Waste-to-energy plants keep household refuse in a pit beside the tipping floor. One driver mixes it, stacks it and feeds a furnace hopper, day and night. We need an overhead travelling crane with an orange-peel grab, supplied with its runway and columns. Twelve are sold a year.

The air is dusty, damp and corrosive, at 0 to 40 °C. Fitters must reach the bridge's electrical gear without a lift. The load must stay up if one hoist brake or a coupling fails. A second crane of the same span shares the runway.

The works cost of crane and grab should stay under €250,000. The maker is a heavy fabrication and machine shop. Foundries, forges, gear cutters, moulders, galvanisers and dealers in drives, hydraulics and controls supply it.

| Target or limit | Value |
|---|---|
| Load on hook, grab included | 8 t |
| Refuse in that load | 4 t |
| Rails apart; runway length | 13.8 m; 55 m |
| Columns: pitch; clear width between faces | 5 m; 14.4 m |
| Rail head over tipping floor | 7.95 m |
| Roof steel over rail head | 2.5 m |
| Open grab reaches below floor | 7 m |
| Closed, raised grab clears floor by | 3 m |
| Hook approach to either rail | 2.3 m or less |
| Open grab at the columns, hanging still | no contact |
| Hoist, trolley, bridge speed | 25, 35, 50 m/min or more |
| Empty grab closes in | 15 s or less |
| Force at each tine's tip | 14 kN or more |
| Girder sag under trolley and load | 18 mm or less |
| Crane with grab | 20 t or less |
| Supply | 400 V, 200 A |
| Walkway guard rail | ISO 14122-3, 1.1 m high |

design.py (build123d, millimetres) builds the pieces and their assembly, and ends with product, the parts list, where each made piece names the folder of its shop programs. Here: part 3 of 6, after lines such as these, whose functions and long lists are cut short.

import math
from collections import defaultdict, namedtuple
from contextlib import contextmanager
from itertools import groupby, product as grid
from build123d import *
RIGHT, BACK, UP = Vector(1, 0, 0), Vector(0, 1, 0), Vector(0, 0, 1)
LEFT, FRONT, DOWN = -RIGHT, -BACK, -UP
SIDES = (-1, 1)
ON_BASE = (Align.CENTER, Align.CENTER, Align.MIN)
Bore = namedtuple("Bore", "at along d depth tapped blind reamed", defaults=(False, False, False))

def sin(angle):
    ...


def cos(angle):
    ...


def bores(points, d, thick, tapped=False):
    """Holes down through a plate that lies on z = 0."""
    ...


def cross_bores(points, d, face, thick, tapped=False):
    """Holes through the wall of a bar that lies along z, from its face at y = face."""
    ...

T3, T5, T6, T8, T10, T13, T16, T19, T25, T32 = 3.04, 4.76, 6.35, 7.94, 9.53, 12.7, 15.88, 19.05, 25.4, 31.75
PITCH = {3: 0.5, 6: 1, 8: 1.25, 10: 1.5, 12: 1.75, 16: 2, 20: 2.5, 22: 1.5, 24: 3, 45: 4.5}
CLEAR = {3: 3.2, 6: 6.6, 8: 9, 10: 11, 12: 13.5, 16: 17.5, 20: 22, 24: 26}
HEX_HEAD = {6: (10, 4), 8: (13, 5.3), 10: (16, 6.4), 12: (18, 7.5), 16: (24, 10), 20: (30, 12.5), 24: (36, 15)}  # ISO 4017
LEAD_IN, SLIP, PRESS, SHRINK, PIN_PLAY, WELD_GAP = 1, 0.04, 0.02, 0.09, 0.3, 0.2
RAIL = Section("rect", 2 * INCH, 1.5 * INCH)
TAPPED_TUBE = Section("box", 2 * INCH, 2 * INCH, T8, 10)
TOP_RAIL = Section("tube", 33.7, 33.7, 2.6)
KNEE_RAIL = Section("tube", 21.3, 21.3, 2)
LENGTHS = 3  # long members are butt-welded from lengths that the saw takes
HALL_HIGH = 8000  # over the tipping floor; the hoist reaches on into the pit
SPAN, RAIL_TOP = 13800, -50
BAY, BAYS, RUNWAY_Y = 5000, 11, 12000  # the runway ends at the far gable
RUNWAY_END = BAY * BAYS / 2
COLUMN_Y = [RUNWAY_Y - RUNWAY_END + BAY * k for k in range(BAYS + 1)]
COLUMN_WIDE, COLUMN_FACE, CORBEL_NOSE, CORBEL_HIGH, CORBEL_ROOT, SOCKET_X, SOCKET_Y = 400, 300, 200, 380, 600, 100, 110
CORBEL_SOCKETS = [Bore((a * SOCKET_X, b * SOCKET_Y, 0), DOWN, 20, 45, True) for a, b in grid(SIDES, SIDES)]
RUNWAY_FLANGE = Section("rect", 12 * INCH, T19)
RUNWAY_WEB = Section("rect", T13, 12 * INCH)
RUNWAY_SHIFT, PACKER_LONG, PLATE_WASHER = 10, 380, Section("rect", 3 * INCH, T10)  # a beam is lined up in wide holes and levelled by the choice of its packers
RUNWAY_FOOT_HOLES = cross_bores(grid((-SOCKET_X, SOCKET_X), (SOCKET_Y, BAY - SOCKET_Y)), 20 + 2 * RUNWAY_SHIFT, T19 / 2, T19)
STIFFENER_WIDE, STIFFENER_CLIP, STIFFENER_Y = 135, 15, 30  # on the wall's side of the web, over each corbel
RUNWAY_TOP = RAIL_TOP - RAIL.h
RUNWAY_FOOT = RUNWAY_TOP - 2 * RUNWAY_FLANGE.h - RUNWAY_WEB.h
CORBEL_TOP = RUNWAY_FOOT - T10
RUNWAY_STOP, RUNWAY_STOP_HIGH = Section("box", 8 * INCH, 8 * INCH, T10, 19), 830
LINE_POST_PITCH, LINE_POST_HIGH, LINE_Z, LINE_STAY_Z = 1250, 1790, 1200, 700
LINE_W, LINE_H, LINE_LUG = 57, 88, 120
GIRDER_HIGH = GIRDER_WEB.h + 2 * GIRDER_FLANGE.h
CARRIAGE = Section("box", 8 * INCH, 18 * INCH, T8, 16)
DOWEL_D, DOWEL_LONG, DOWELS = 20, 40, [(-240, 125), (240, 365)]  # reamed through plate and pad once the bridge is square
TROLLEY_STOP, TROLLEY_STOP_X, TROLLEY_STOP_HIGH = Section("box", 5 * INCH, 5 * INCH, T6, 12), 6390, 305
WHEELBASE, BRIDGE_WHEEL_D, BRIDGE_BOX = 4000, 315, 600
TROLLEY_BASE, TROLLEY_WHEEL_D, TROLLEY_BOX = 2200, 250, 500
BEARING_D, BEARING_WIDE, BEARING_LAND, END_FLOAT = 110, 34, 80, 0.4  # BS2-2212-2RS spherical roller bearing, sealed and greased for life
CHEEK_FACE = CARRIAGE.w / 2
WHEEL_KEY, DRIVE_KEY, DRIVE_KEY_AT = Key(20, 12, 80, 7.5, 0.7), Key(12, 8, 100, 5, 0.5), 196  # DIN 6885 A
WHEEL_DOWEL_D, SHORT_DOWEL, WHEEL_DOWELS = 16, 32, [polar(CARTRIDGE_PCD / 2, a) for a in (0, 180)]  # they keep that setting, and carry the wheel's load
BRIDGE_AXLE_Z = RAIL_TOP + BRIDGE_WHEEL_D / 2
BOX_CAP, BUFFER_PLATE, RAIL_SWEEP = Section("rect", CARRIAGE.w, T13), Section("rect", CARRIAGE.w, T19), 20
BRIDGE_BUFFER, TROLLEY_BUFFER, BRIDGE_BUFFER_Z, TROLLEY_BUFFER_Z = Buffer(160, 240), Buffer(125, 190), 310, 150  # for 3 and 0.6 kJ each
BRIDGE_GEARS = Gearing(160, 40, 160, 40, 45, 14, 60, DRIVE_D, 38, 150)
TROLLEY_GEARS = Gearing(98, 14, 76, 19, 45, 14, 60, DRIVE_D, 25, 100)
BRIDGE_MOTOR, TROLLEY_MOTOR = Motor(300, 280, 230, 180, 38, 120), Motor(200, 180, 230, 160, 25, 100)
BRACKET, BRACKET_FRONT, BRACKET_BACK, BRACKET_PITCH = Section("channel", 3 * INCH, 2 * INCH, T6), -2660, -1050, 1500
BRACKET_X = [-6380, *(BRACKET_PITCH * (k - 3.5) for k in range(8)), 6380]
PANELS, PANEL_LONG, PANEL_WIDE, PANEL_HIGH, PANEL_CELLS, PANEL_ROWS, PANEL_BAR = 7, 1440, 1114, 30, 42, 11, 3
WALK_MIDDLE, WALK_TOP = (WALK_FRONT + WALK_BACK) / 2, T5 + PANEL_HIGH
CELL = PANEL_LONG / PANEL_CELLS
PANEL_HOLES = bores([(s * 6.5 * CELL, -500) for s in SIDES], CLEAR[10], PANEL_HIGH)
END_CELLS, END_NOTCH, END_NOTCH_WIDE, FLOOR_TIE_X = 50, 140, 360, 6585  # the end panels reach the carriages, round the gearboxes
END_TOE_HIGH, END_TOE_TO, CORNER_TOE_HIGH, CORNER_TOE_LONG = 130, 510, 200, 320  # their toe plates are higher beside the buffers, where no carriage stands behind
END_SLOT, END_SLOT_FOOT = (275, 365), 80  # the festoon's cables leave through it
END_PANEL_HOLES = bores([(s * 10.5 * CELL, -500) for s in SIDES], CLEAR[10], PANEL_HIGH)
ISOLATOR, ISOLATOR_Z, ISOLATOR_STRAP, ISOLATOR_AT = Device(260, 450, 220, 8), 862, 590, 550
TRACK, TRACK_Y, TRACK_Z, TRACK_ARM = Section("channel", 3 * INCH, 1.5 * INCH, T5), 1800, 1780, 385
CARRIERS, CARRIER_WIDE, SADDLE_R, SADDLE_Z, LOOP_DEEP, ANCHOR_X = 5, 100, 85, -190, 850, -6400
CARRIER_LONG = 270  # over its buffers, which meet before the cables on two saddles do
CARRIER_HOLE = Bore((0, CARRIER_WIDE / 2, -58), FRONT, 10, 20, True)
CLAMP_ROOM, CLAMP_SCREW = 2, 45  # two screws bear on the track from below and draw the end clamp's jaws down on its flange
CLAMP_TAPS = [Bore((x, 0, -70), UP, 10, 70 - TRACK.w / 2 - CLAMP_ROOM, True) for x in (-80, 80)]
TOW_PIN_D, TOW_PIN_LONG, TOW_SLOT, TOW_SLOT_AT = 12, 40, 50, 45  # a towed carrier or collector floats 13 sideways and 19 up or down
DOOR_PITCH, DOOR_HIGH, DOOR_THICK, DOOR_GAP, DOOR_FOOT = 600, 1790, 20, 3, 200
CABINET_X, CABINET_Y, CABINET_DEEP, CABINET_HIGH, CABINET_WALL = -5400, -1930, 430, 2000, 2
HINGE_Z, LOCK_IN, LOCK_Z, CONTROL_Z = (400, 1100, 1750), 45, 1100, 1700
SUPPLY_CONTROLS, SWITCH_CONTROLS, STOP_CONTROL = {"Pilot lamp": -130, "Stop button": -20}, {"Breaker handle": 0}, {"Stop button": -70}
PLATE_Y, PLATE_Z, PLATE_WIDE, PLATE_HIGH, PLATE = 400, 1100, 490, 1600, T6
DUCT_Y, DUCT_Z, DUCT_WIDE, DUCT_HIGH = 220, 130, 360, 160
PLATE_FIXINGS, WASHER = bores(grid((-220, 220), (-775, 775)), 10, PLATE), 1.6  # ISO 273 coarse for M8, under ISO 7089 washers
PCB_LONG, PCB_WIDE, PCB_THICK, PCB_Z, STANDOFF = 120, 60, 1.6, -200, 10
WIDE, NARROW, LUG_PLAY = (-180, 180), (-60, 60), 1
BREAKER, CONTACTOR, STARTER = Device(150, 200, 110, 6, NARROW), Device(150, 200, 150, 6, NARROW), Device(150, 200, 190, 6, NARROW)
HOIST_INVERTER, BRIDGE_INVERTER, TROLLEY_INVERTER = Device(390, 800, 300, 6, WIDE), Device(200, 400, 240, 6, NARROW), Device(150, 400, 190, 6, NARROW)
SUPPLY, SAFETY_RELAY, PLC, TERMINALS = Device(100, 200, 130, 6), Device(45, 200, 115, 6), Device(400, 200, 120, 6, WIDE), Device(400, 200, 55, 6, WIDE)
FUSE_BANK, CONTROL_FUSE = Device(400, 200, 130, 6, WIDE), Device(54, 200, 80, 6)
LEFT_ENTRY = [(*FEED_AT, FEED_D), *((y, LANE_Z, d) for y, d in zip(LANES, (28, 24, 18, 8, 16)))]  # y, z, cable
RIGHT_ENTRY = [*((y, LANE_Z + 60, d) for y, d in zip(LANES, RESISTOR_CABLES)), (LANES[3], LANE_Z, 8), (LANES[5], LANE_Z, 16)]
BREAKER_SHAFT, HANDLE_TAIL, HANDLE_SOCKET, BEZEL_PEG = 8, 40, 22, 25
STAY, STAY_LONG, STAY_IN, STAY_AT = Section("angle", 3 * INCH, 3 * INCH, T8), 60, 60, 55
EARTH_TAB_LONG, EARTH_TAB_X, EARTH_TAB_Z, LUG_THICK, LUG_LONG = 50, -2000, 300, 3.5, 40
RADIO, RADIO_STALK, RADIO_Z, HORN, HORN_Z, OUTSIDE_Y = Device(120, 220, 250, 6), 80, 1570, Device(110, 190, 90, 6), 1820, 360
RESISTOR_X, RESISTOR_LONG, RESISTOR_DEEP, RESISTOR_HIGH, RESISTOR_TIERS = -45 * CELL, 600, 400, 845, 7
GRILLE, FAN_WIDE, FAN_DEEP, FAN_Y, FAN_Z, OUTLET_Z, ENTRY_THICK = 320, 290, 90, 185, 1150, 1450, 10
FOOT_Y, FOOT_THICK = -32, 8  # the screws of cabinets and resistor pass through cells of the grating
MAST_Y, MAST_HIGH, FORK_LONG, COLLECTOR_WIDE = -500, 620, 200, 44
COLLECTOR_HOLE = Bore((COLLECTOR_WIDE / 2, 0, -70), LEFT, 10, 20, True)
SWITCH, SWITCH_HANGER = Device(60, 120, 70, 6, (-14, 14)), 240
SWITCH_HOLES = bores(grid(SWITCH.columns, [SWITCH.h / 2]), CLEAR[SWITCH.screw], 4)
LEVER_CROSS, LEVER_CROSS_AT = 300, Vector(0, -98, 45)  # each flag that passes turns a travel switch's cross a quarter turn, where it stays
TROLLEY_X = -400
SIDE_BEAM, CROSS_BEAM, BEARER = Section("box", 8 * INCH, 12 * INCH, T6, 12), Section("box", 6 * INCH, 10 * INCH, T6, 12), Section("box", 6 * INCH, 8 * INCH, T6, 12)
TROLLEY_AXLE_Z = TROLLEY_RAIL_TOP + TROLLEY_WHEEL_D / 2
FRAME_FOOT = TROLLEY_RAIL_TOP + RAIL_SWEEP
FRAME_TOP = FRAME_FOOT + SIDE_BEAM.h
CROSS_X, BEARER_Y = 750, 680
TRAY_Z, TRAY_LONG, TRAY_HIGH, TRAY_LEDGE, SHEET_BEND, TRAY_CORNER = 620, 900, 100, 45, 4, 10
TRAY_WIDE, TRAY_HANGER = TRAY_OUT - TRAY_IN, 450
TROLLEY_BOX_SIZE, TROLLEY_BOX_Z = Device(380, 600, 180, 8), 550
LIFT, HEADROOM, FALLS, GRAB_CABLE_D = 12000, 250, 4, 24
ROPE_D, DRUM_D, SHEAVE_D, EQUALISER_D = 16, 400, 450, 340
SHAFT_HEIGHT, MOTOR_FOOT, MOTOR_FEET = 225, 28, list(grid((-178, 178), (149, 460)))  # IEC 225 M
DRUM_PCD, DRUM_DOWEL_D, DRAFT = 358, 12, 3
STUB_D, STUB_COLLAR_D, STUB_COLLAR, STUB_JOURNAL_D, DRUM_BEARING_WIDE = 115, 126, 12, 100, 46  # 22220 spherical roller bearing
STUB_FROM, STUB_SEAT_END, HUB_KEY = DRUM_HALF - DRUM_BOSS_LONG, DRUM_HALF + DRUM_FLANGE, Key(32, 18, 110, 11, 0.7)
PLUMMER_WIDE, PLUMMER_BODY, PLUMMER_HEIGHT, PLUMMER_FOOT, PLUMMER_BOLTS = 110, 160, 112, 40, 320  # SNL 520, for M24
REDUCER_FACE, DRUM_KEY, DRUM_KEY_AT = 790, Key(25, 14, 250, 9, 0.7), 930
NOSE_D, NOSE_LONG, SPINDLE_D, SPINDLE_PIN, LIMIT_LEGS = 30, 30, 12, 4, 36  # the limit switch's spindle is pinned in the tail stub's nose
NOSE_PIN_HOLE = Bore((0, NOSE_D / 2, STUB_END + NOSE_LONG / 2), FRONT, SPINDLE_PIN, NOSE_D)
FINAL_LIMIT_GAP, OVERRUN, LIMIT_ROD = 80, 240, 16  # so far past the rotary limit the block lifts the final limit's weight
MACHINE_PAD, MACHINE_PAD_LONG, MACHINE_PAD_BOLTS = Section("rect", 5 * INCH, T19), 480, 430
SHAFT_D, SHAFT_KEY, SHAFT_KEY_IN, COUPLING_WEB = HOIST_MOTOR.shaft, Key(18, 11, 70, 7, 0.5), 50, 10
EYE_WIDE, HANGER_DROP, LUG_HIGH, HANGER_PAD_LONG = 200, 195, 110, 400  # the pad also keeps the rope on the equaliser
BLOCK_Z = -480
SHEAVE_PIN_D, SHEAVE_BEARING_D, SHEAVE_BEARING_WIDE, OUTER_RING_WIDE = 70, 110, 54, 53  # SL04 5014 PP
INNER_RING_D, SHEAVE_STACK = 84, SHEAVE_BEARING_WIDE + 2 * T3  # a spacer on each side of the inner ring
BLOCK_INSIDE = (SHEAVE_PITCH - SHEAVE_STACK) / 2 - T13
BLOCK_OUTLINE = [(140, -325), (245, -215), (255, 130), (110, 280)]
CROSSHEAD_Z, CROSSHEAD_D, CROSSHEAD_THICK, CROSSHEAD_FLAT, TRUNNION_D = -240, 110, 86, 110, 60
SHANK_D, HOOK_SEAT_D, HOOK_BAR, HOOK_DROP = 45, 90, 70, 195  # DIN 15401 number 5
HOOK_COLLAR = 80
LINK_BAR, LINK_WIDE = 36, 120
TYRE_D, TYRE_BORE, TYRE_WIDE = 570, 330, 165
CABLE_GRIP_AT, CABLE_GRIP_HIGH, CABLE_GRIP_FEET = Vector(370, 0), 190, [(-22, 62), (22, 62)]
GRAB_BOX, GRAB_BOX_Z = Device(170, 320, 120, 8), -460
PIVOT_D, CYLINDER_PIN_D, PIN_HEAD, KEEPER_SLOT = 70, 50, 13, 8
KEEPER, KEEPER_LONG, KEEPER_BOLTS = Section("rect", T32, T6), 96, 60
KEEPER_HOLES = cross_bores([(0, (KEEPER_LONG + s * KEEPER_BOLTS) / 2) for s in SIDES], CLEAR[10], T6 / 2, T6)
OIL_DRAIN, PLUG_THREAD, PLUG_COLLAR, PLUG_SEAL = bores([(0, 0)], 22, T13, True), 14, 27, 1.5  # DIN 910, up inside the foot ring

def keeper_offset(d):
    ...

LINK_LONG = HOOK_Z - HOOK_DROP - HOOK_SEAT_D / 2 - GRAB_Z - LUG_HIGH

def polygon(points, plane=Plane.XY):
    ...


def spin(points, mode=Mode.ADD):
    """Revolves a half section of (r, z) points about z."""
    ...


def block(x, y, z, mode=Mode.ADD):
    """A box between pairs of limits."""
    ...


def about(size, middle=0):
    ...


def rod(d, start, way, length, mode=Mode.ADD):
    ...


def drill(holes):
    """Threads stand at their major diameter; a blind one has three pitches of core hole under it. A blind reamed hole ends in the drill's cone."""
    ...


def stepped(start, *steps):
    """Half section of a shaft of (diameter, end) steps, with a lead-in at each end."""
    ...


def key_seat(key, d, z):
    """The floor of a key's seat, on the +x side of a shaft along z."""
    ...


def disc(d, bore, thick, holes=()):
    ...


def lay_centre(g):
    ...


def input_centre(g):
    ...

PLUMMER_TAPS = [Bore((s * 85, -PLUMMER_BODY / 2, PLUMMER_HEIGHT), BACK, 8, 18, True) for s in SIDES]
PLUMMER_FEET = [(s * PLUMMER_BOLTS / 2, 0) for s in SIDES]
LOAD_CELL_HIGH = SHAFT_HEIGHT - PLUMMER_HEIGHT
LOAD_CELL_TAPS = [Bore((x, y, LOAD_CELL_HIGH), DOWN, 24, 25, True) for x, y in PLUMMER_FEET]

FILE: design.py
def make_plummer_block():
    """The housing, with its seals and the bearing's outer ring."""
    face = (0, -PLUMMER_BODY / 2, PLUMMER_HEIGHT)
    with BuildPart() as part:
        block(about(380), about(PLUMMER_WIDE), (0, PLUMMER_FOOT))
        block(about(212), about(PLUMMER_WIDE), (0, PLUMMER_HEIGHT))
        rod(212, face, BACK, PLUMMER_BODY)
        rod(STUB_D + 1, face, BACK, PLUMMER_BODY, Mode.SUBTRACT)
        rod(160.1, (0, -(DRUM_BEARING_WIDE + END_FLOAT) / 2, PLUMMER_HEIGHT), BACK, DRUM_BEARING_WIDE + END_FLOAT, Mode.SUBTRACT)
        drill([*bores(PLUMMER_FEET, CLEAR[24], PLUMMER_FOOT), *PLUMMER_TAPS])
    return part.part


def make_drum_bearing():
    """Inner ring and rollers, with the sleeve that the outer seal runs on."""
    with BuildPart() as part:
        Cylinder(80, DRUM_BEARING_WIDE)
        rod(STUB_D, (0, 0, 0), UP, PLUMMER_BODY / 2)
        Cylinder(STUB_JOURNAL_D / 2, PLUMMER_BODY, mode=Mode.SUBTRACT)
    return part.part


def make_load_cell():
    with BuildPart() as part:
        block(about(MACHINE_PAD_LONG), about(PLUMMER_WIDE), (0, MOTOR_FOOT))
        block(about(380), about(PLUMMER_WIDE), (LOAD_CELL_HIGH - 25, LOAD_CELL_HIGH))
        block(about(280), about(60), (36, 80))  # double-ended shear beam
        block(about(70), about(60), (80, LOAD_CELL_HIGH))
        for s in SIDES:
            block(about(50, s * 115), about(60), (0, 36))
        drill([*bores([(s * MACHINE_PAD_BOLTS / 2, 0) for s in SIDES], CLEAR[16], MOTOR_FOOT), *LOAD_CELL_TAPS])
    return part.part


def make_hoist_limit():
    """It stands on two legs, between which the spindle's pin is driven."""
    with BuildPart() as part:
        for s in SIDES:
            block((s * 60, s * 100), about(60), (0, 8))
            block((s * 60, s * 65), about(60), (0, LIMIT_LEGS))
        block(about(130), about(130), (LIMIT_LEGS, 170))
        rod(SPINDLE_D + 0.1, (0, 0, LIMIT_LEGS), UP, 61, Mode.SUBTRACT)
        drill(bores([(h.at[0], 0) for h in PLUMMER_TAPS], CLEAR[8], 8))
    return part.part


def make_limit_spindle():
    with BuildPart() as part:
        spin(stepped(4, (SPINDLE_D - SLIP, LIMIT_LEGS + 60)))
        drill([NOSE_PIN_HOLE._replace(at=(0, NOSE_D / 2, NOSE_LONG / 2))])
    return part.part


ROPE_CLAMP_HOLE = bores([(0, 0)], CLEAR[12], 22)


def make_rope_clamp():
    with BuildPart() as part:
        block(about(44), (-36, 20), (10, 22))
        block(about(44), (8, 20), (0, 10))
        rod(ROPE_D, (-22, -20, ROPE_D / 2), RIGHT, 44, Mode.SUBTRACT)
        drill(ROPE_CLAMP_HOLE)
    return part.part


def buffer(size):
    with BuildPart() as part:
        Cylinder(size.d / 2, size.long, align=ON_BASE)
        fillet(part.edges().sort_by(Axis.Z)[-1], 20)
        rod(16, (0, 0, 0), DOWN, 25)
    return part.part


def make_buffer():
    return buffer(TROLLEY_BUFFER)


def make_bridge_buffer():
    return buffer(BRIDGE_BUFFER)


LATCH_TAP = Bore((HOOK_COLLAR / 2, 0, -20), LEFT, 8, 16, True)
LATCH_PIVOT, LATCH_LONG, LATCH_WIDE, LATCH_THICK, LATCH_FORK, LATCH_RANGE = Vector(56, 0, -52), 102.5, 28, 12, 7, 35
SHANK_LONG, HOOK_NUT, HOOK_NUT_HIGH, NUT_PIN, NUT_PIN_Z = CROSSHEAD_THICK + 60, 70, 55, 8, 45


def make_hook():
    """z = 0 is the collar under the crosshead; the throat opens toward +x."""
    bend, bar, back = (HOOK_SEAT_D + HOOK_BAR) / 2, HOOK_BAR / 2, 140
    centre = Vector(0, 0, -HOOK_DROP)
    start = Plane(centre + Vector(cos(back), 0, sin(back)) * bend, x_dir=BACK, z_dir=(-sin(back), 0, cos(back)))
    with BuildPart() as part:
        with BuildSketch(start):
            Circle(bar)
        revolve(axis=Axis(centre, FRONT), revolution_arc=360 - back)
        with BuildSketch(start, Plane((0, 0, -40), x_dir=BACK, z_dir=DOWN)):
            Circle(bar)
        loft()
        with Locations(centre + RIGHT * bend):
            Cone(bar, 14, 50, align=ON_BASE)
        block(about(HOOK_COLLAR), about(HOOK_COLLAR), (-40, 0))
        rod(SHANK_D, (0, 0, 0), UP, SHANK_LONG)
        drill([LATCH_TAP, Bore((SHANK_D / 2, 0, CROSSHEAD_THICK + NUT_PIN_Z), LEFT, NUT_PIN, SHANK_D)])
    return part.part


def make_latch_mount():
    """About the latch's pivot; the heel of its tongue stops the open latch."""
    back, screw_z = LATCH_TAP.at[0] - LATCH_PIVOT.X, LATCH_TAP.at[2] - LATCH_PIVOT.Z
    tongue = LATCH_WIDE / 2 - PIN_PLAY
    with BuildPart() as part:
        block((back, back + 8), about(LATCH_WIDE), (12, screw_z + 16))
        block((back, 0), about(tongue), (0, 20))
        rod(LATCH_THICK, (0, -tongue / 2, 0), BACK, tongue)
        rod(6, (0, -LATCH_WIDE / 2, 0), BACK, LATCH_WIDE)
        Box(LATCH_THICK / 2, tongue, LATCH_FORK, rotation=(0, LATCH_RANGE, 0), align=(Align.MAX, Align.CENTER, Align.MAX))
        rod(CLEAR[8], (back, 0, screw_z), RIGHT, 8, Mode.SUBTRACT)
    return part.part


def make_hook_latch():
    """It opens inward only: its spring, and a slack link, press its tip on the inside of the hook's point."""
    with BuildPart() as part:
        block(about(LATCH_THICK), about(LATCH_WIDE), (-LATCH_LONG, 0))
        rod(LATCH_THICK, (0, -LATCH_WIDE / 2, 0), BACK, LATCH_WIDE)
        block(about(LATCH_THICK), about(LATCH_WIDE / 2), about(2 * LATCH_FORK), Mode.SUBTRACT)
        rod(6.1, (0, -LATCH_WIDE / 2, 0), BACK, LATCH_WIDE, Mode.SUBTRACT)
    return part.part


def hex_nut(d, flats, high, holes=()):
    with BuildPart() as part:
        with BuildSketch():
            RegularPolygon(flats / 2, 6, major_radius=False)
            Circle(d / 2, mode=Mode.SUBTRACT)
        extrude(amount=high)
        drill(holes)
    return part.part


def make_hook_nut():
    return hex_nut(SHANK_D, HOOK_NUT, HOOK_NUT_HIGH, cross_bores([(0, NUT_PIN_Z)], NUT_PIN, HOOK_NUT / 2, HOOK_NUT))


def make_eye_link():
    """A bow for the hook on a bored eye, about the grab's pin."""
    bend, straight = (LINK_WIDE + LINK_BAR) / 2, LINK_LONG - LINK_WIDE / 2
    with BuildPart() as part:
        with BuildSketch(Plane((bend, straight, 0), z_dir=BACK)):
            Circle(LINK_BAR / 2)
        revolve(axis=Axis((0, straight, 0), UP), revolution_arc=180)
        for s in SIDES:
            rod(LINK_BAR, (s * bend, 0, 0), BACK, straight)
        with BuildSketch():
            SlotOverall(EYE_WIDE, 2 * SHEAVE_PIN_D)
            Circle((SHEAVE_PIN_D + PIN_PLAY) / 2, mode=Mode.SUBTRACT)
        extrude(amount=SHEAVE_STACK / 2, both=True)
    return part.part


def make_tyre():
    wall, carcass = (TYRE_D - TYRE_BORE) / 2, 18
    with BuildPart() as part:
        with BuildSketch(Plane.XZ) as sketch:
            with Locations((TYRE_BORE / 2, 0)):
                Rectangle(wall, TYRE_WIDE, align=Align.MIN)
            fillet(sketch.vertices().group_by(Axis.X)[-1], 40)
            with Locations((TYRE_BORE / 2 - carcass, TYRE_WIDE / 2)):
                Rectangle(2 * wall, TYRE_WIDE - 2 * carcass, mode=Mode.SUBTRACT)
            with Locations((TYRE_D / 2, TYRE_WIDE / 2)), GridLocations(1, 28, 1, 3):
                Rectangle(10, 7, mode=Mode.SUBTRACT)
        revolve(axis=Axis.Z)
    return part.part


def make_cable_eye():
    """A sleeve with two bell mouths, which bend the cable no tighter than three diameters."""
    with BuildPart() as part:
        with BuildSketch(Plane.XY.offset(42)):
            with BuildLine():
                ThreePointArc((29, -45), (15, 0), (29, 45))
                Polyline((29, 45), (34, 45), (34, -45), (29, -45))
            make_face()
        revolve(axis=Axis((0, 0, 42), BACK))
        spin(stepped(-25, (20, 0), (40, 15)))
    return part.part


CABLE_GRIP_HOLES = bores(CABLE_GRIP_FEET, CLEAR[10], 10)


def make_cable_grip():
    """A bracket with a rubber-lined clamp about z; it takes the reel's pull off the plug."""
    with BuildPart() as part:
        block(about(76), (24, 82), (0, 10))
        block(about(76), (24, 38), (0, CABLE_GRIP_HIGH))
        block(about(76), about(48), (CABLE_GRIP_HIGH - 70, CABLE_GRIP_HIGH))
        for x, z in grid((-26, 26), (18, 52)):
            rod(13, (x, -24, CABLE_GRIP_HIGH - z), FRONT, 6)  # clamping screws
        rod(GRAB_CABLE_D, (0, 0, 0), UP, CABLE_GRIP_HIGH, Mode.SUBTRACT)
        drill(CABLE_GRIP_HOLES)
    return part.part


# ======== Bought columns, floor, festoon and electrical gear


def make_column():
    """Precast, with threaded sockets in its corbel; the origin lies on the corbel, under the rail."""
    foot, back = -HALL_HIGH - CORBEL_TOP, COLUMN_FACE + COLUMN_WIDE
    side = [(-CORBEL_NOSE, 0), (-CORBEL_NOSE, -CORBEL_HIGH), (COLUMN_FACE, -CORBEL_ROOT), (COLUMN_FACE, foot), (back, foot), (back, 0)]
    with BuildPart() as part:
        extrude(polygon(side, Plane.XZ), COLUMN_WIDE / 2, both=True)
        drill(CORBEL_SOCKETS)
    return part.part


def grating(long, wide, cells, rows, holes=()):
    cell, row = long / cells, (wide - PANEL_BAR) / rows
    ends = [(max(k * cell + PANEL_BAR / 2, PANEL_BAR + 1), min((k + 1) * cell - PANEL_BAR / 2, long - PANEL_BAR - 1)) for k in range(cells)]
    spans = [about(row - 2 * PANEL_BAR, (k - (rows - 1) / 2) * row) for k in range(rows)]
    openings = [Wire.make_polygon([(x - long / 2, y) for x, y in ((a, c), (b, c), (b, d), (a, d))]) for (a, b), (c, d) in grid(ends, spans)
                if not any(a < h.at[0] + long / 2 < b and c < h.at[1] < d for h in holes)]
    with BuildPart() as part:
        extrude(Face(Wire.make_rect(long - 2, wide), openings), PANEL_HIGH, dir=UP, clean=False)
        drill(holes)
    return part.part


def make_grating():
    return grating(PANEL_LONG, PANEL_WIDE, PANEL_CELLS, PANEL_ROWS, PANEL_HOLES)


def end_grating(s):
    """Its outer end has a banded notch for the bridge's gearbox."""
    end, axle, front = END_CELLS * CELL / 2 - 1, -WHEELBASE / 2 - WALK_MIDDLE, -PANEL_WIDE / 2
    edge = (s * (end - 2 * PANEL_BAR), s * end)
    panel = grating(END_CELLS * CELL, PANEL_WIDE, END_CELLS, PANEL_ROWS, END_PANEL_HOLES)
    with BuildPart() as part:
        add(panel, clean=False)
        block(edge, (front, END_TOE_TO), (0, END_TOE_HIGH))
        block(edge, (front, front + CORNER_TOE_LONG), (0, CORNER_TOE_HIGH))
        if s < 0:
            block(edge, END_SLOT, (END_SLOT_FOOT, END_TOE_HIGH), Mode.SUBTRACT)
        for band, high, mode in ((2 * PANEL_BAR, PANEL_HIGH, Mode.ADD), (0, END_TOE_HIGH, Mode.SUBTRACT)):
            block((s * (end - END_NOTCH - band), s * end), about(END_NOTCH_WIDE + 2 * band, axle), (0, high), mode)
    return part.part


def make_left_end_grating():
    return end_grating(-1)


def make_right_end_grating():
    return end_grating(1)


def make_tray_grating():
    return grating(TRAY_LONG - 14, TRAY_WIDE - 16, 26, 5)


def make_grating_clamp():
    """Its heel bears under the grating, and its lip squeezes the toe board's flange."""
    with BuildPart() as part:
        block(about(50), (-24, -14), (-15, 0))
        block(about(50), (-24, 35), (-15, -T5))
        rod(10, (0, 0, 0), DOWN, 15, Mode.SUBTRACT)
    return part.part


def make_plate_nut():
    with BuildPart() as part:
        block(about(50), about(26), (-12, 0))
        rod(10, (0, 0, 0), DOWN, 12, Mode.SUBTRACT)
    return part.part


def tube_plug(tube):
    grip = tube.w / 2 - tube.wall + 2 * PRESS
    with BuildPart() as part:
        spin([(0, -12), (grip - LEAD_IN, -12), (grip, -10), (grip, 0), (tube.w / 2, 0), (tube.w / 2 - LEAD_IN, 4), (0, 4)])
    return part.part


def make_handrail_plug():
    return tube_plug(TOP_RAIL)


def make_knee_rail_plug():
    return tube_plug(KNEE_RAIL)


def cable_carrier(clamped):
    """It hangs on the track's lower flange, on four rollers or two jaws."""
    flange, half, roller = -TRACK.w / 2, CARRIER_WIDE / 2, 50
    with BuildPart() as part:
        rod(2 * SADDLE_R, (0, -half, SADDLE_Z), BACK, CARRIER_WIDE)
        block(about(200), about(200), (SADDLE_Z - 100, SADDLE_Z), Mode.SUBTRACT)
        block(about(200), about(CARRIER_WIDE), (-70, flange - CLAMP_ROOM if clamped else -46))
        for s in SIDES:
            block(about(160), (s * (half - 5), s * half), (-70, 15))
            block(about(50), (s * (half - 4), s * half), (SADDLE_Z, -70))
            rod(32, (s * 95, 0, -58), RIGHT * s, CARRIER_LONG / 2 - 95)  # buffer
            if clamped:
                block(about(160), (s * 12, s * half), (flange + T5, -15))
            else:
                for x in (-50, 50):
                    rod(roller, (x, s * (T5 + 0.4), flange + T5 + roller / 2), BACK * s, half - 8)
                rod(24, (s * 70, -25, flange - 12.5), BACK, 50)  # counter roller
        drill(CLAMP_TAPS if clamped else [CARRIER_HOLE])
    return part.part


def make_cable_carrier():
    return cable_carrier(False)


def make_festoon_clamp():
    return cable_carrier(True)


LINE_LUGS = [Bore((4, LINE_POST_PITCH * (k + 0.5), LINE_LUG), LEFT, CLEAR[8], 4) for k in range(BAY // LINE_POST_PITCH)]


def make_conductor_line():
    with BuildPart() as part:
        block((0, LINE_W), (0, BAY), (0, LINE_H))
        block((6, LINE_W - 6), (0, BAY), (6, LINE_H - 6), Mode.SUBTRACT)
        block(about(18, LINE_W / 2), (0, BAY), (0, 6), Mode.SUBTRACT)
        for lug in LINE_LUGS:
            block((0, 4), about(40, lug.at[1]), (LINE_H, LINE_LUG + 20))
        drill(LINE_LUGS)
    return part.part


def make_collector():
    """It runs on its own rollers in the conductor line; the origin lies in the mouth of the line's slot."""
    roller = 30
    with BuildPart() as part:
        block(about(COLLECTOR_WIDE), about(240), (-100, -8))
        block(about(17.2), about(220), (-8, LINE_H - 12))
        for y, z in grid((-90, 90), (6 + roller / 2, LINE_H - 6.5 - roller / 2)):
            rod(roller, (-COLLECTOR_WIDE / 2, y, z), RIGHT, COLLECTOR_WIDE)
        drill([COLLECTOR_HOLE])
    return part.part


def lugs(size):
    return bores(grid(size.columns, about(size.h)), size.screw + LUG_PLAY, 4)


def device(size, keypad=False, slots=0, shaft=0):
    """A case on a back plate with fixing lugs above and below; it faces +z."""
    high = size.h - 36
    with BuildPart() as part:
        with BuildSketch():
            RectangleRounded(size.w, high, 6)
        extrude(amount=size.depth)
        for x in size.columns:
            block(about(24, x), about(size.h + 24), (0, 4))
        if keypad:
            block(about(70), about(110, high / 4), (size.depth, size.depth + 12))
        if slots:
            with Locations((0, -high / 4 * keypad, size.depth)), GridLocations(size.w / (slots + 1), 1, slots, 1):
                Box(4, high / 3 if keypad else high, 12, mode=Mode.SUBTRACT)
        if shaft:
            block(about(BREAKER_SHAFT), about(BREAKER_SHAFT), (0, shaft))
        drill(lugs(size))
    return part.part


def make_main_breaker():
    return device(BREAKER, slots=2, shaft=PLATE_Y - PLATE + DOOR_THICK - HANDLE_TAIL + HANDLE_SOCKET - 2)


def make_main_contactor():
    return device(CONTACTOR, slots=2)


def make_grab_starter():
    return device(STARTER, slots=5)


def make_hoist_inverter():
    return device(HOIST_INVERTER, True, 16)


def make_bridge_inverter():
    return device(BRIDGE_INVERTER, True, 8)


def make_trolley_inverter():
    return device(TROLLEY_INVERTER, True, 6)


def make_power_supply():
    return device(SUPPLY, slots=6)


def make_safety_relay():
    return device(SAFETY_RELAY)


def make_controller():
    return device(PLC, slots=7)


def make_fuse_bank():
    return device(FUSE_BANK, slots=14)


def make_control_fuse():
    return device(CONTROL_FUSE, slots=2)


def make_terminal_strip():
    return device(TERMINALS, slots=23)


def make_isolator():
    return device(ISOLATOR)


def make_trolley_box():
    return device(TROLLEY_BOX_SIZE)


def make_grab_box():
    return device(GRAB_BOX)


def make_radio():
    foot = device(RADIO._replace(depth=8))
    with BuildPart() as part:
        add(foot)
        rod(40, (0, 0, 0), UP, RADIO_STALK)
        block(about(RADIO.w), about(RADIO.h - 36), (RADIO_STALK, RADIO_STALK + RADIO.depth))
    return part.part


def make_horn():
    return device(HORN, slots=5)


def switch_case():
    """Its fixing lug is at the end away from its head."""
    with BuildPart() as part:
        with BuildSketch():
            RectangleRounded(SWITCH.w, SWITCH.h - 36, 6)
        extrude(amount=SWITCH.depth)
        block(about(SWITCH.w - 14), (0, SWITCH.h / 2 + 12), (0, 4))
        drill(SWITCH_HOLES)
    return part.part


def make_travel_switch():
    case = switch_case()
    with BuildPart() as part:
        add(case)
        rod(36, LEVER_CROSS_AT + BACK * 12, BACK, 50)
        rod(12.1, LEVER_CROSS_AT, BACK, 60.2, Mode.SUBTRACT)
        rod(24.2, LEVER_CROSS_AT + BACK * 49.8, BACK, 10.4, Mode.SUBTRACT)
    return part.part


def make_switch_cross():
    with BuildPart() as part:
        Cylinder(18, 20)
        spin(stepped(0, (12, 50), (24, 60)))  # spindle and detent cam
        for turn in (0, 90):
            Box(LEVER_CROSS, 6, 6, rotation=(0, 0, turn))
    return part.part


def make_final_limit():
    case = switch_case()
    with BuildPart() as part:
        add(case)
        block(about(LIMIT_ROD + 0.2), about(SWITCH.h), about(LIMIT_ROD + 0.2, SWITCH.depth / 2), Mode.SUBTRACT)
    return part.part


def make_limit_weight():
    """It hangs by its rod's head, which holds the switch's contacts shut; z = 0 is the middle of the switch."""
    half, foot = SWITCH.h / 2 - 18, BLOCK_Z + BLOCK_OUTLINE[-1][1] + HEADROOM + FINAL_LIMIT_GAP - spot(FINAL_LIMIT_AT * ON_HANGER).Z
    with BuildPart() as part:
        block(about(LIMIT_ROD), about(LIMIT_ROD), (foot, half))
        rod(32, (0, 0, half), UP, 8)
        rod(32, (0, 0, -half - OVERRUN), DOWN, 8)
        rod(160, (0, 0, foot), UP, 16)
    return part.part


def cabinet_feet(first, doors):
    """Holes in the plinth's toe, each over a cell of the grating."""
    left = CABINET_X + first * DOOR_PITCH
    return bores([(((left + x) // CELL + 0.5) * CELL - left, FOOT_Y) for x in (260, doors * DOOR_PITCH - 220)], CLEAR[10], FOOT_THICK)


def cabinet_taps(doors, last=False):
    bosses = [Bore((DOOR_PITCH * (k + 0.5) + h.at[0], PLATE_Y, PLATE_Z + h.at[1]), BACK, 8, 16, True) for k in range(doors) for h in PLATE_FIXINGS]
    outside = [Bore((doors * DOOR_PITCH, OUTSIDE_Y, z), LEFT, 6, 10, True) for z in (*about(RADIO.h, RADIO_Z), *about(HORN.h, HORN_Z))]
    stays = [Bore((x, CABINET_DEEP, GIRDER_HIGH + STAY_AT - WALK_TOP), FRONT, 8, 16, True) for x in (STAY_IN, doors * DOOR_PITCH - STAY_IN)]
    return bosses + stays + outside * last


def grille(x, outward, z):
    block((x, x + 12 * outward), about(GRILLE, FAN_Y), about(GRILLE, z))
    with Locations(*[(x, FAN_Y, z + 20 * (k - 6.5)) for k in range(14)]):
        Box(30, GRILLE - 40, 11, mode=Mode.SUBTRACT)


def enclosure(first, doors, last=False):
    """From its front left foot: shell, door openings, plate bosses and cable ducts. It has no side wall toward a neighbour."""
    wide, wall = doors * DOOR_PITCH, CABINET_WALL
    with BuildPart() as part:
        block((0, wide), (0, CABINET_DEEP), (0, CABINET_HIGH))
        block((wall, wide - wall), (wall, CABINET_DEEP - wall), (4, CABINET_HIGH - wall), Mode.SUBTRACT)
        block((0, wide), (-50, 0), (0, FOOT_THICK))
        block((0, wide), about(DUCT_WIDE, DUCT_Y), about(DUCT_HIGH, DUCT_Z), Mode.SUBTRACT)
        for x in [0] * (first > 0) + [wide] * (not last):
            block(about(2 * wall, x), (30, CABINET_DEEP - 30), (DOOR_FOOT + 40, CABINET_HIGH - 30), Mode.SUBTRACT)
        for k in range(doors):
            block(about(DOOR_PITCH - 80, DOOR_PITCH * (k + 0.5)), (0, wall), (DOOR_FOOT + 40, DOOR_FOOT + DOOR_HIGH - 40), Mode.SUBTRACT)
            for d, mode in ((54, Mode.ADD), (32, Mode.SUBTRACT)):
                rod(d, (wide - 40 if k else 40, 55, CABINET_HIGH + 25), BACK, 10, mode)  # lifting eye
        for tap in cabinet_taps(doors, last):
            rod(20, tap.at, tap.along, CABINET_DEEP - PLATE_Y if tap.d == 8 else tap.depth)
        if first == 0:
            grille(0, -1, OUTLET_Z)
        if last:
            grille(wide, 1, FAN_Z)
            drill([Bore((wide, OUTSIDE_Y, z), LEFT, 20, wall) for z in (RADIO_Z, HORN_Z)])
        drill([*cabinet_taps(doors, last), *cabinet_feet(first, doors)])
    return part.part


def make_supply_cabinet():
    return enclosure(0, 1)


def make_hoist_cabinet():
    return enclosure(1, 2)


def make_control_cabinet():
    return enclosure(3, 2, True)


def cable_entry(holes):
    """A rubber plate that shuts the duct's end and grips each cable."""
    with BuildPart() as part:
        with BuildSketch():
            with Locations((DUCT_Y, DUCT_Z)):
                Rectangle(DUCT_WIDE + 30, DUCT_HIGH + 30)
            for y, z, d in holes:
                with Locations((y, z)):
                    Circle(d / 2, mode=Mode.SUBTRACT)
        extrude(amount=ENTRY_THICK)
    return part.part


def make_left_grommet_plate():
    return cable_entry(LEFT_ENTRY)


def make_right_grommet_plate():
    return cable_entry(RIGHT_ENTRY)


def make_earth_lug():
    with BuildPart() as part:
        block(about(16), (-LUG_LONG, 9), (0, LUG_THICK))
        rod(10, (0, -LUG_LONG, 6), BACK, 22)
        rod(8.4, (0, 0, 0), UP, LUG_THICK, Mode.SUBTRACT)
    return part.part


def make_filter_fan():
    """It blows filtered air along the open row of cabinets, to the outlet grille at the far end."""
    with BuildPart() as part:
        Box(FAN_WIDE, FAN_WIDE, FAN_DEEP, align=ON_BASE)
        Hole(FAN_WIDE / 2 - 6)
        Box(FAN_WIDE, 12, 6, align=ON_BASE)
        Cylinder(50, FAN_DEEP - 5, align=ON_BASE)
        with PolarLocations(86, 7), Locations(Location((0, 0, FAN_DEEP / 2), (40, 0, 0))):
            Box(92, 60, 2)
    return part.part


def door(hand, controls=(), pegged=False):
    """About the middle of its bay, with concealed hinges on the left (-1) or the right (1) and a flush handle."""
    wide, sheet = DOOR_PITCH - 2 * DOOR_GAP, CABINET_WALL
    with BuildPart() as part:
        block(about(wide), (-DOOR_THICK, 0), (DOOR_FOOT, DOOR_FOOT + DOOR_HIGH))
        block(about(wide - 2 * sheet), (sheet - DOOR_THICK, 0), (DOOR_FOOT + sheet, DOOR_FOOT + DOOR_HIGH - sheet), Mode.SUBTRACT)
        for z in HINGE_Z:
            block((hand * (wide / 2 - 30), hand * (wide / 2 - sheet)), (sheet - DOOR_THICK, 0), about(60, z))
        block(about(28, -hand * (DOOR_PITCH / 2 - LOCK_IN)), (-DOOR_THICK - 6, -DOOR_THICK), about(260, LOCK_Z))
        drill([Bore((x, -DOOR_THICK, CONTROL_Z), BACK, 22.5, sheet) for x in controls])
        drill([Bore((x, -DOOR_THICK, CONTROL_Z + BEZEL_PEG), BACK, 5.2, sheet) for x in controls if pegged])
    return part.part


def make_supply_door():
    return door(-1, SUPPLY_CONTROLS.values())


def make_switch_door():
    return door(-1, SWITCH_CONTROLS.values(), pegged=True)


def make_right_door():
    return door(1)


def make_left_door():
    return door(-1)


def make_control_door():
    return door(1, STOP_CONTROL.values())


def panel_control(head_d, head_high):
    spin([(0, head_high), (head_d / 2 - 4, head_high), (head_d / 2, head_high - 4), (head_d / 2, head_high - 10), (14, head_high - 10), (14, 0), (11, 0), (11, -14), (9, -14), (9, -35), (0, -35)])


def make_stop_button():
    with BuildPart() as part:
        panel_control(40, 32)
    return part.part


def make_pilot_lamp():
    with BuildPart() as part:
        panel_control(30, 14)
    return part.part


def make_handle_bezel():
    """A peg in the door keeps it from turning with the handle."""
    with BuildPart() as part:
        spin([(8, -14), (11, -14), (11, 0), (35, 0), (35, 12), (31, 16), (8, 16)])
        rod(5, (0, BEZEL_PEG, 0), DOWN, 4)
    return part.part


def make_breaker_handle():
    """The breaker's square shaft enters its socket as the door shuts."""
    with BuildPart() as part:
        block((-110, 30), about(24), (16, 42))
        rod(15.9, (0, 0, 16), DOWN, 16 + HANDLE_TAIL)
        block(about(BREAKER_SHAFT + PIN_PLAY), about(BREAKER_SHAFT + PIN_PLAY), (-HANDLE_TAIL, HANDLE_SOCKET - HANDLE_TAIL), Mode.SUBTRACT)
        spin([(0, -HANDLE_TAIL), (7, -HANDLE_TAIL), (0, 7 - HANDLE_TAIL)], Mode.SUBTRACT)
    return part.part


def make_panel_nut():
    return hex_nut(22, 27, 6)


RESISTOR_FEET = bores([(s * 7.5 * CELL, FOOT_Y) for s in SIDES], CLEAR[10], FOOT_THICK)


def make_braking_resistor():
    tier = RESISTOR_HIGH / RESISTOR_TIERS
    with BuildPart() as part:
        block(about(RESISTOR_LONG), (0, RESISTOR_DEEP), (0, RESISTOR_HIGH))
        block(about(RESISTOR_LONG - 4), (2, RESISTOR_DEEP - 2), (4, RESISTOR_HIGH - 2), Mode.SUBTRACT)
        block(about(RESISTOR_LONG), (-50, 0), (0, FOOT_THICK))
        with BuildSketch(Plane.XZ), Locations((0, RESISTOR_HIGH / 2)):
            with GridLocations(92, tier, 6, RESISTOR_TIERS):
                Rectangle(60, 11)
            with GridLocations(1, tier, 1, RESISTOR_TIERS - 1):
                Rectangle(RESISTOR_LONG - 20, 10)
        extrude(amount=-RESISTOR_DEEP, mode=Mode.SUBTRACT)
        with Locations(*[(0, RESISTOR_DEEP / 2, tier * (k + 0.5)) for k in range(RESISTOR_TIERS)]):
            Box(RESISTOR_LONG - 2, RESISTOR_DEEP - 120, 12)  # resistor grids
        drill(RESISTOR_FEET)
    return part.part


# ======== Standard parts


def hex_screw(d, length):
    flats, head = HEX_HEAD[d]
    with BuildPart() as part:
        with BuildSketch():
            RegularPolygon(flats / 2, 6, major_radius=False)
        extrude(amount=head)
        rod(d, (0, 0, 0), DOWN, length)
    return part.part


def make_board_screw():
    with BuildPart() as part:
        spin([(0, 2.4), (1.6, 2.4), (2.8, 1.1), (2.8, 0), (1.5, 0), (1.5, -6), (0, -6)])
    return part.part


def make_standoff():
    d, flats, stud, hanging = 3, 5.5, 6, (Align.CENTER, Align.CENTER, Align.MAX)
    undercut = 1.5 * PITCH[d]
    with BuildPart() as part:
        Cylinder(0.59 * flats, STANDOFF, align=ON_BASE)
        chamfer(part.edges().filter_by(GeomType.CIRCLE), 0.08 * flats)
        with BuildSketch():
            RegularPolygon(flats / 2, 6, major_radius=False, rotation=30)
        extrude(amount=STANDOFF, mode=Mode.INTERSECT)
        with Locations((0, 0, STANDOFF)):
            Cylinder(d / 2, stud, align=hanging, mode=Mode.SUBTRACT)
        Cylinder(d / 2 - 0.65 * PITCH[d], undercut, align=hanging)
        with Locations((0, 0, -undercut)):
            Cylinder(d / 2, stud - undercut, align=hanging)
        chamfer(part.edges().group_by(Axis.Z)[0], 0.6 * PITCH[d])
    return part.part


def make_grease_nipple():
    d, deep, flats, body, top = 6, 5.5, 7, 3, 10.5  # DIN 71412 A
    with BuildPart() as part:
        spin([(0, -deep), (2.4, -deep), (d / 2, -4.9), (d / 2, body), (2.45, 4.4), (2.45, 5.8), (3.25, 6.8), (3.25, 7.9), (1.6, top), (0, top)])
        with BuildSketch():
            RegularPolygon(flats / 2, 6, major_radius=False, rotation=30)
        extrude(amount=body)
        with Locations((0, 0, top)):
            Cylinder(1, 1, mode=Mode.SUBTRACT)
            with Locations((0, 0, -0.9)):
                Sphere(0.9)  # the ball that closes it
        rod(2.5, (0, 0, -deep), UP, deep + body, Mode.SUBTRACT)
    return part.part


def make_post_nut():
    return hex_nut(10, 16, 8.4)


def make_torque_nut():
    return hex_nut(16, 24, 14.8)


def dowel_pin(d, length):
    with BuildPart() as part:
        Cylinder(d / 2, length, align=ON_BASE)
        chamfer(part.edges().filter_by(GeomType.CIRCLE), 0.1 * d)
    return part.part


def make_dowel():
    return dowel_pin(DOWEL_D, DOWEL_LONG)


def make_wheel_dowel():
    return dowel_pin(WHEEL_DOWEL_D, SHORT_DOWEL)


def make_drum_dowel():
    return dowel_pin(DRUM_DOWEL_D, SHORT_DOWEL)


def make_washer_m8():
    return disc(16, 8.4, WASHER)


def spring_pin(d, length):
    with BuildPart() as part:
        Cylinder(d / 2, length)
        chamfer(part.edges().filter_by(GeomType.CIRCLE), 0.1 * d)
        Hole(0.3 * d)
        block((0, d), about(0.12 * d), about(length), Mode.SUBTRACT)
    return part.part


def make_nut_pin():
    return spring_pin(NUT_PIN, HOOK_NUT)


def make_spindle_pin():
    return spring_pin(SPINDLE_PIN, NOSE_D)


def make_tow_pin():
    with BuildPart() as part:
        spin(stepped(-16, (10, 0), (TOW_PIN_D, TOW_PIN_LONG), (18, TOW_PIN_LONG + 8)))
        with BuildSketch(Plane.XY.offset(TOW_PIN_LONG + 8)):
            RegularPolygon(3, 6, major_radius=False)
        extrude(amount=-5, mode=Mode.SUBTRACT)
    return part.part


def make_drain_plug():
    with BuildPart() as part:
        spin(stepped(-PLUG_THREAD, (OIL_DRAIN[0].d, 0), (PLUG_COLLAR, 4)))
        with BuildSketch():
            RegularPolygon(19 / 2, 6, major_radius=False)
        extrude(amount=12)
    return part.part


def make_plug_seal():
    return disc(PLUG_COLLAR, OIL_DRAIN[0].d + PIN_PLAY, PLUG_SEAL)


def parallel_key(key):
    with BuildPart() as part:
        with BuildSketch():
            SlotOverall(key.length, key.w)
        extrude(amount=key.h)
        chamfer(part.edges().filter_by(Plane.XY), key.edge)
    return part.part


def make_wheel_key():
    return parallel_key(WHEEL_KEY)


def make_drive_key():
    return parallel_key(DRIVE_KEY)


def make_drum_key():
    return parallel_key(DRUM_KEY)


def make_hub_key():
    return parallel_key(HUB_KEY)


def make_shaft_key():
    return parallel_key(SHAFT_KEY)


def make_screw_m6x12():
    return hex_screw(6, 12)


def make_screw_m8x12():
    return hex_screw(8, 12)


def make_screw_m8x16():
    return hex_screw(8, 16)


def make_screw_m8x20():
    return hex_screw(8, 20)


def make_screw_m10x18():
    return hex_screw(10, 18)


def make_screw_m10x25():
    return hex_screw(10, 25)


def make_screw_m10x30():
    return hex_screw(10, 30)


def make_screw_m10x45():
    return hex_screw(10, 45)


def make_screw_m10x50():
    return hex_screw(10, 50)


def make_screw_m12x30():
    return hex_screw(12, 30)


def make_screw_m12x35():
    return hex_screw(12, 35)


def make_screw_m12x40():
    return hex_screw(12, 40)


def make_screw_m12x50():
    return hex_screw(12, 50)


def make_screw_m16x45():
    return hex_screw(16, 45)


def make_screw_m16x90():
    return hex_screw(16, 90)


def make_screw_m20x40():
    return hex_screw(20, 40)


def make_screw_m20x55():
    return hex_screw(20, 55)


def make_screw_m20x70():
    return hex_screw(20, 70)


def make_screw_m20x100():
    return hex_screw(20, 100)


def make_screw_m24x65():
    return hex_screw(24, 65)


# ======== Where each copy goes, in the order of assembly

HALL = Pos(0, 0, HALL_HIGH)
placed, bodies = defaultdict(list), defaultdict(list)
order, seams, joins, joints, stops, loops, couples, drives = ([] for _ in range(8))
benches = [order]


def lay(origin, z=UP, y=BACK):
    """A place, by where the piece's z and y point."""
    return Location(Plane(Vector(origin), x_dir=y.cross(z), z_dir=z))


def spot(at, point=(0, 0, 0)):
    return (at * Pos(Vector(point))).position


def way(at, direction=UP):
    return spot(at, direction) - at.position


def numbers(vector):
    return [round(v, 6) for v in vector]


def world(point):
    return numbers(spot(HALL, point))


def place(piece, body, *places):
    names = [f"{piece}-{len(placed[piece]) + k + 1}" for k in range(len(places))]
    placed[piece] += places
    bodies[body] += names
    return names


def put(names, *moves):
    """A step of the assembly; the moves lead from the copies' place outward."""
    if len(moves) == 1:
        benches[-1].append({"put": list(names), "from": numbers(moves[0].normalized()), "travel": round(moves[0].length)})
    else:
        benches[-1].append({"put": list(names)} | ({"path": [numbers(m) for m in moves]} if moves else {}))
    return names


@contextmanager
def aside(name):
    benches.append([])
    yield [f"@{name}"]
    steps = benches.pop()
    benches[-1].append({"group": name, "steps": steps})


def fit(piece, body, places, *moves, weld=()):
    names = put(place(piece, body, *places), *moves)
    seams.extend(grid(names, weld))
    return names

def spliced(piece, body, places, move, weld=(), ends=None):
    """Lengths in a row, butt-welded to each other; the first and the last may be another piece."""
    kinds = [ends or piece, *[piece] * (len(places) - 2), ends or piece]
    names = [name for kind, at in zip(kinds, places) for name in place(kind, body, at)]
    for name in names:
        put([name], move)
    seams.extend([*zip(names, names[1:]), *grid(names, weld)])
    return names


def starts(half, count=LENGTHS):
    return [2 * half * k / count - half for k in range(count)]


def heads(at, holes, grip=0):
    return [at * Location(Plane(Vector(h.at) - h.along * grip, z_dir=-h.along)) for h in holes]


def screw(size, body, at, holes, grip=0, then=()):
    return fit(f"Screw {size}", body, heads(at, holes, grip), way(at, -holes[0].along) * (int(size.partition("x")[2]) + 3), *then)


def nearest(piece, point, middle=(0, 0, 0)):
    reach = [(spot(at, middle) - point).length for at in placed[piece]]
    return f"{piece}-{reach.index(min(reach)) + 1}"


def dowelled(piece, body, places, travel, *joined):
    joins.extend([dowel, copy, "press"] for dowel, copy in grid(fit(piece, body, places, way(places[0]) * travel), joined))


def keyed(piece, body, at, key, d, *stations):
    fit(piece, body, [at * Location(key_seat(key, d, z)) for z in stations], way(at, RIGHT) * 30)


def screwed_device(piece, size, body, at):
    names = fit(piece, body, [at], way(at) * 60)
    screw(f"M{size.screw}x12", body, at, lugs(size))
    return names


def earthed(body, at):
    """A lug on a bare spot, with a screw of its own; its wire leaves toward -y."""
    fit("Earth lug", body, [at], way(at) * 30)
    screw("M8x12", body, at, bores([(0, 0)], CLEAR[8], LUG_THICK))


def joint(name, kind, on, at, axis, **more):
    joints.append({"name": name, "type": kind, "on": on, "moves": name, "at": world(at), "axis": numbers(axis)} | more)


def hinge(name, on, at, **more):
    joint(name, "hinge", on, at.position, way(at), **more)


def gear_train(name, on, output, g, at, copies):
    """Layshaft and rotor of a two-stage gearbox follow its output; copies: output, layshaft, input."""
    hinge(f"{name} layshaft", on, at * Pos(0, lay_centre(g)))
    hinge(f"{name} rotor", on, at * Pos(0, input_centre(g)))
    couples.append({"follows": f"{name} layshaft", "drive": output, "ratio": -g.wheel / g.lay_pinion, "between": [copies[1], copies[0]], "unit": True})
    couples.append({"follows": f"{name} rotor", "drive": f"{name} layshaft", "ratio": -g.lay_wheel / g.pinion, "between": [copies[2], copies[1]], "unit": True})


def pinned(piece, body, at, d, grip, then=()):
    """A pin along z through the middle of its grip, and its keeper on +y."""
    fit(piece, body, [at * Pos(0, 0, -grip / 2)], way(at) * (grip + 5))
    keeper = at * lay((-KEEPER_LONG / 2, keeper_offset(d), (grip + KEEPER.h) / 2), RIGHT, UP)
    fit("Keeper", body, [keeper], way(at, BACK) * (KEEPER_SLOT + 4), way(at) * 40)
    screw("M10x18", body, keeper, KEEPER_HOLES, then=then)


def switch_unit(case, mover, body, moving, at, mover_at):
    unit = put(place(case, body, at) + place(mover, moving, mover_at), way(at) * 60)
    screw("M6x12", body, at, SWITCH_HOLES, then=[way(at) * 210, DOWN * 500])
    return unit


def travel_switch(body, hanger):
    at = hanger * ON_HANGER
    cross = at * lay(LEVER_CROSS_AT, BACK, UP)
    switch_unit("Travel switch", "Switch cross", body, f"{body} cross", at, cross)
    hinge(f"{body} cross", body, cross)


def flag_stations(travel, braking):
    return [e * (travel - before) for e in SIDES for before in braking]


def towed(body, at, hole):
    """A shoulder screw floats in the upright slot of a tow plate; what it tows is guided by its own track."""
    pin, = heads(at, [hole])
    fit("Tow pin", body, [pin], way(pin) * 60)


# ---- Runway and conductor line

LINE_X = -(SPAN + RUNWAY_FLANGE.w) / 2
COLLECTOR_AT = Pos(LINE_X + LINE_W / 2, MAST_Y, LINE_Z)


def weld_runway(s):
    def lengths(z):
        return [lay((s * SPAN / 2, y, z), BACK, UP) for y in COLUMN_Y[:-1]]

    foot = spliced("Runway foot", "runway", lengths(RUNWAY_FOOT + T19 / 2), UP * 100)
    web = spliced("Runway web", "runway", lengths((RUNWAY_FOOT + RUNWAY_TOP) / 2), UP * 400, foot)
    top = spliced("Runway flange", "runway", lengths(RUNWAY_TOP - T19 / 2), UP * 100, web)
    stations = [*(y + STIFFENER_Y for y in COLUMN_Y[:-1]), COLUMN_Y[-1] - STIFFENER_Y]
    places = [lay((s * (SPAN + RUNWAY_WEB.w) / 2, y + s * T13 / 2, (RUNWAY_FOOT + RUNWAY_TOP) / 2), FRONT * s, UP) for y in stations]
    fit("Runway stiffener", "runway", places, RIGHT * s * 200, weld=foot + web + top)
    spliced("Runway rail", "runway", lengths(RAIL_TOP - RAIL.h / 2), UP * 100, top)
    for e in SIDES:
        fit("Runway stop", "runway", [Pos(s * SPAN / 2, RUNWAY_Y + e * (RUNWAY_END + RUNWAY_STOP.h / 2), RUNWAY_FOOT)], BACK * e * 300, weld=foot + web + top)
    if s < 0:
        places = [lay((LINE_X - TAPPED_TUBE.h / 2, y + lug.at[1], RUNWAY_FOOT), UP, RIGHT) for y in COLUMN_Y[:-1] for lug in LINE_LUGS]
        posts = fit("Line post", "runway", places, LEFT * 100, weld=foot + top)
        spliced("Line stay", "runway", [lay((LINE_X - TAPPED_TUBE.h - T6 / 2, y, LINE_STAY_Z), BACK, RIGHT) for y in COLUMN_Y[:-1]], LEFT * 100, posts)
        cross = spot(BRIDGE_SWITCH_AT * ON_HANGER, LEVER_CROSS_AT)
        flags = [lay(((T13 - SPAN) / 2, cross.Y + RUNWAY_Y + y, cross.Z), RIGHT) for y in flag_stations(BRIDGE_TRAVEL, BRIDGE_BRAKING)]
        fit("Runway flag", "runway", flags, RIGHT * 200, weld=web)


def build_runway(s):
    corbels = [lay((s * SPAN / 2, y, CORBEL_TOP), UP, BACK * s) for y in COLUMN_Y]
    fit("Column", "runway", corbels, UP * 100)
    fit("Runway packer", "runway", corbels, UP * 100)
    with aside(f"runway beam {s}") as beam:
        weld_runway(s)
    put(beam, UP * 100)
    feet = list(enumerate(placed["Runway foot"], 1))[-BAYS:]
    for (k, at), e in grid(feet, SIDES):  # the washers are welded down once the rail is in line
        holes, outward = RUNWAY_FOOT_HOLES[e + 1:e + 3], way(at, RIGHT) * e * 250
        fit("Plate washer", "runway", [at * Pos(hole.at) * Pos(0, T10 / 2, -PLATE_WASHER.w / 2) for hole in holes], outward, weld=[f"Runway foot-{k}"])
        screw("M20x70", "runway", at, holes, T10, [outward])


def hang_conductor_line():
    for y in COLUMN_Y[:-1]:
        at = Pos(LINE_X, y, LINE_Z)
        fit("Conductor line", "runway", [at], UP * 300)
        screw("M8x12", "runway", at, LINE_LUGS)
    fit("Collector", "bridge", [COLLECTOR_AT], FRONT * (MAST_Y - COLUMN_Y[0] + 200))
    towed("bridge", COLLECTOR_AT, COLLECTOR_HOLE)


# ---- End carriages and the trolley's side beams

Truck = namedtuple("Truck", "name base box wheel_d axle_z top plate_foot buffer buffer_z gears motor terminals rail rail_long")
BRIDGE = Truck("Bridge", WHEELBASE, BRIDGE_BOX, BRIDGE_WHEEL_D, BRIDGE_AXLE_Z, CARRIAGE.h, RAIL_TOP + RAIL_SWEEP, "Bridge buffer", BRIDGE_BUFFER_Z,
               BRIDGE_GEARS, BRIDGE_MOTOR, BACK, "Runway rail", BAY)
TROLLEY = Truck("Trolley", TROLLEY_BASE, TROLLEY_BOX, TROLLEY_WHEEL_D, TROLLEY_AXLE_Z, FRAME_TOP, FRAME_FOOT, "Buffer", TROLLEY_BUFFER_Z,
                TROLLEY_GEARS, TROLLEY_MOTOR, UP, "Trolley rail", 2 * TROLLEY_STOP_X / LENGTHS)
BRIDGE_TRAVEL = RUNWAY_END - (WHEELBASE + BRIDGE_BOX) / 2 - BUFFER_PLATE.h - BRIDGE_BUFFER.long
TROLLEY_TRAVEL = TROLLEY_STOP_X - (TROLLEY_BASE + TROLLEY_BOX) / 2 - BUFFER_PLATE.h - TROLLEY_BUFFER.long  # at the buffers the open grab clears the columns by 230
ON_TROLLEY = Pos(TROLLEY_X, 0, 0)
BRIDGE_BRAKING, TROLLEY_BRAKING = (1900, 200), (900, 100)  # before the buffer: one flag slows to a tenth of full speed, the next one stops
BRIDGE_SWITCH_AT = lay((BRACKET_X[0] - (BRACKET.h + T10) / 2, BRACKET_BACK - 50, -SWITCH_HANGER - 10), UP, LEFT)
TROLLEY_SWITCH_AT = lay((CROSS_X - (CROSS_BEAM.w + T10) / 2, 860, FRAME_TOP - CROSS_BEAM.h + 60 - SWITCH_HANGER), UP, LEFT)
FINAL_LIMIT_AT = lay(((SHEAVE_D - BEARER.w - T10) / 2, -BLOCK_INSIDE, FRAME_TOP - BEARER.h + 60 - SWITCH_HANGER), UP, LEFT)


def axle_place(t, middle, out, inward):
    return lay(middle + out * (t.base / 2) + UP * t.axle_z, inward, UP)


def weld_wheel_box(t, middle, out, inward, beam):
    body, at = t.name.lower(), axle_place(t, middle, out, inward)
    cheeks = fit(f"{t.name} cheek", body, [at * Pos(0, 0, z) for z in (CHEEK_FACE - T13, -CHEEK_FACE)], out * 100, weld=beam)
    cap = fit(f"{t.name} cap", body, [lay(middle + out * ((t.base - t.box) / 2) + UP * (t.top - T13 / 2), out, UP)], UP * 100, weld=beam + cheeks)
    fit(f"{t.name} buffer plate", body, [lay(middle + out * ((t.base + t.box + T19) / 2) + UP * t.plate_foot, UP, out)], out * 100, weld=cheeks + cap)
    return cheeks + cap
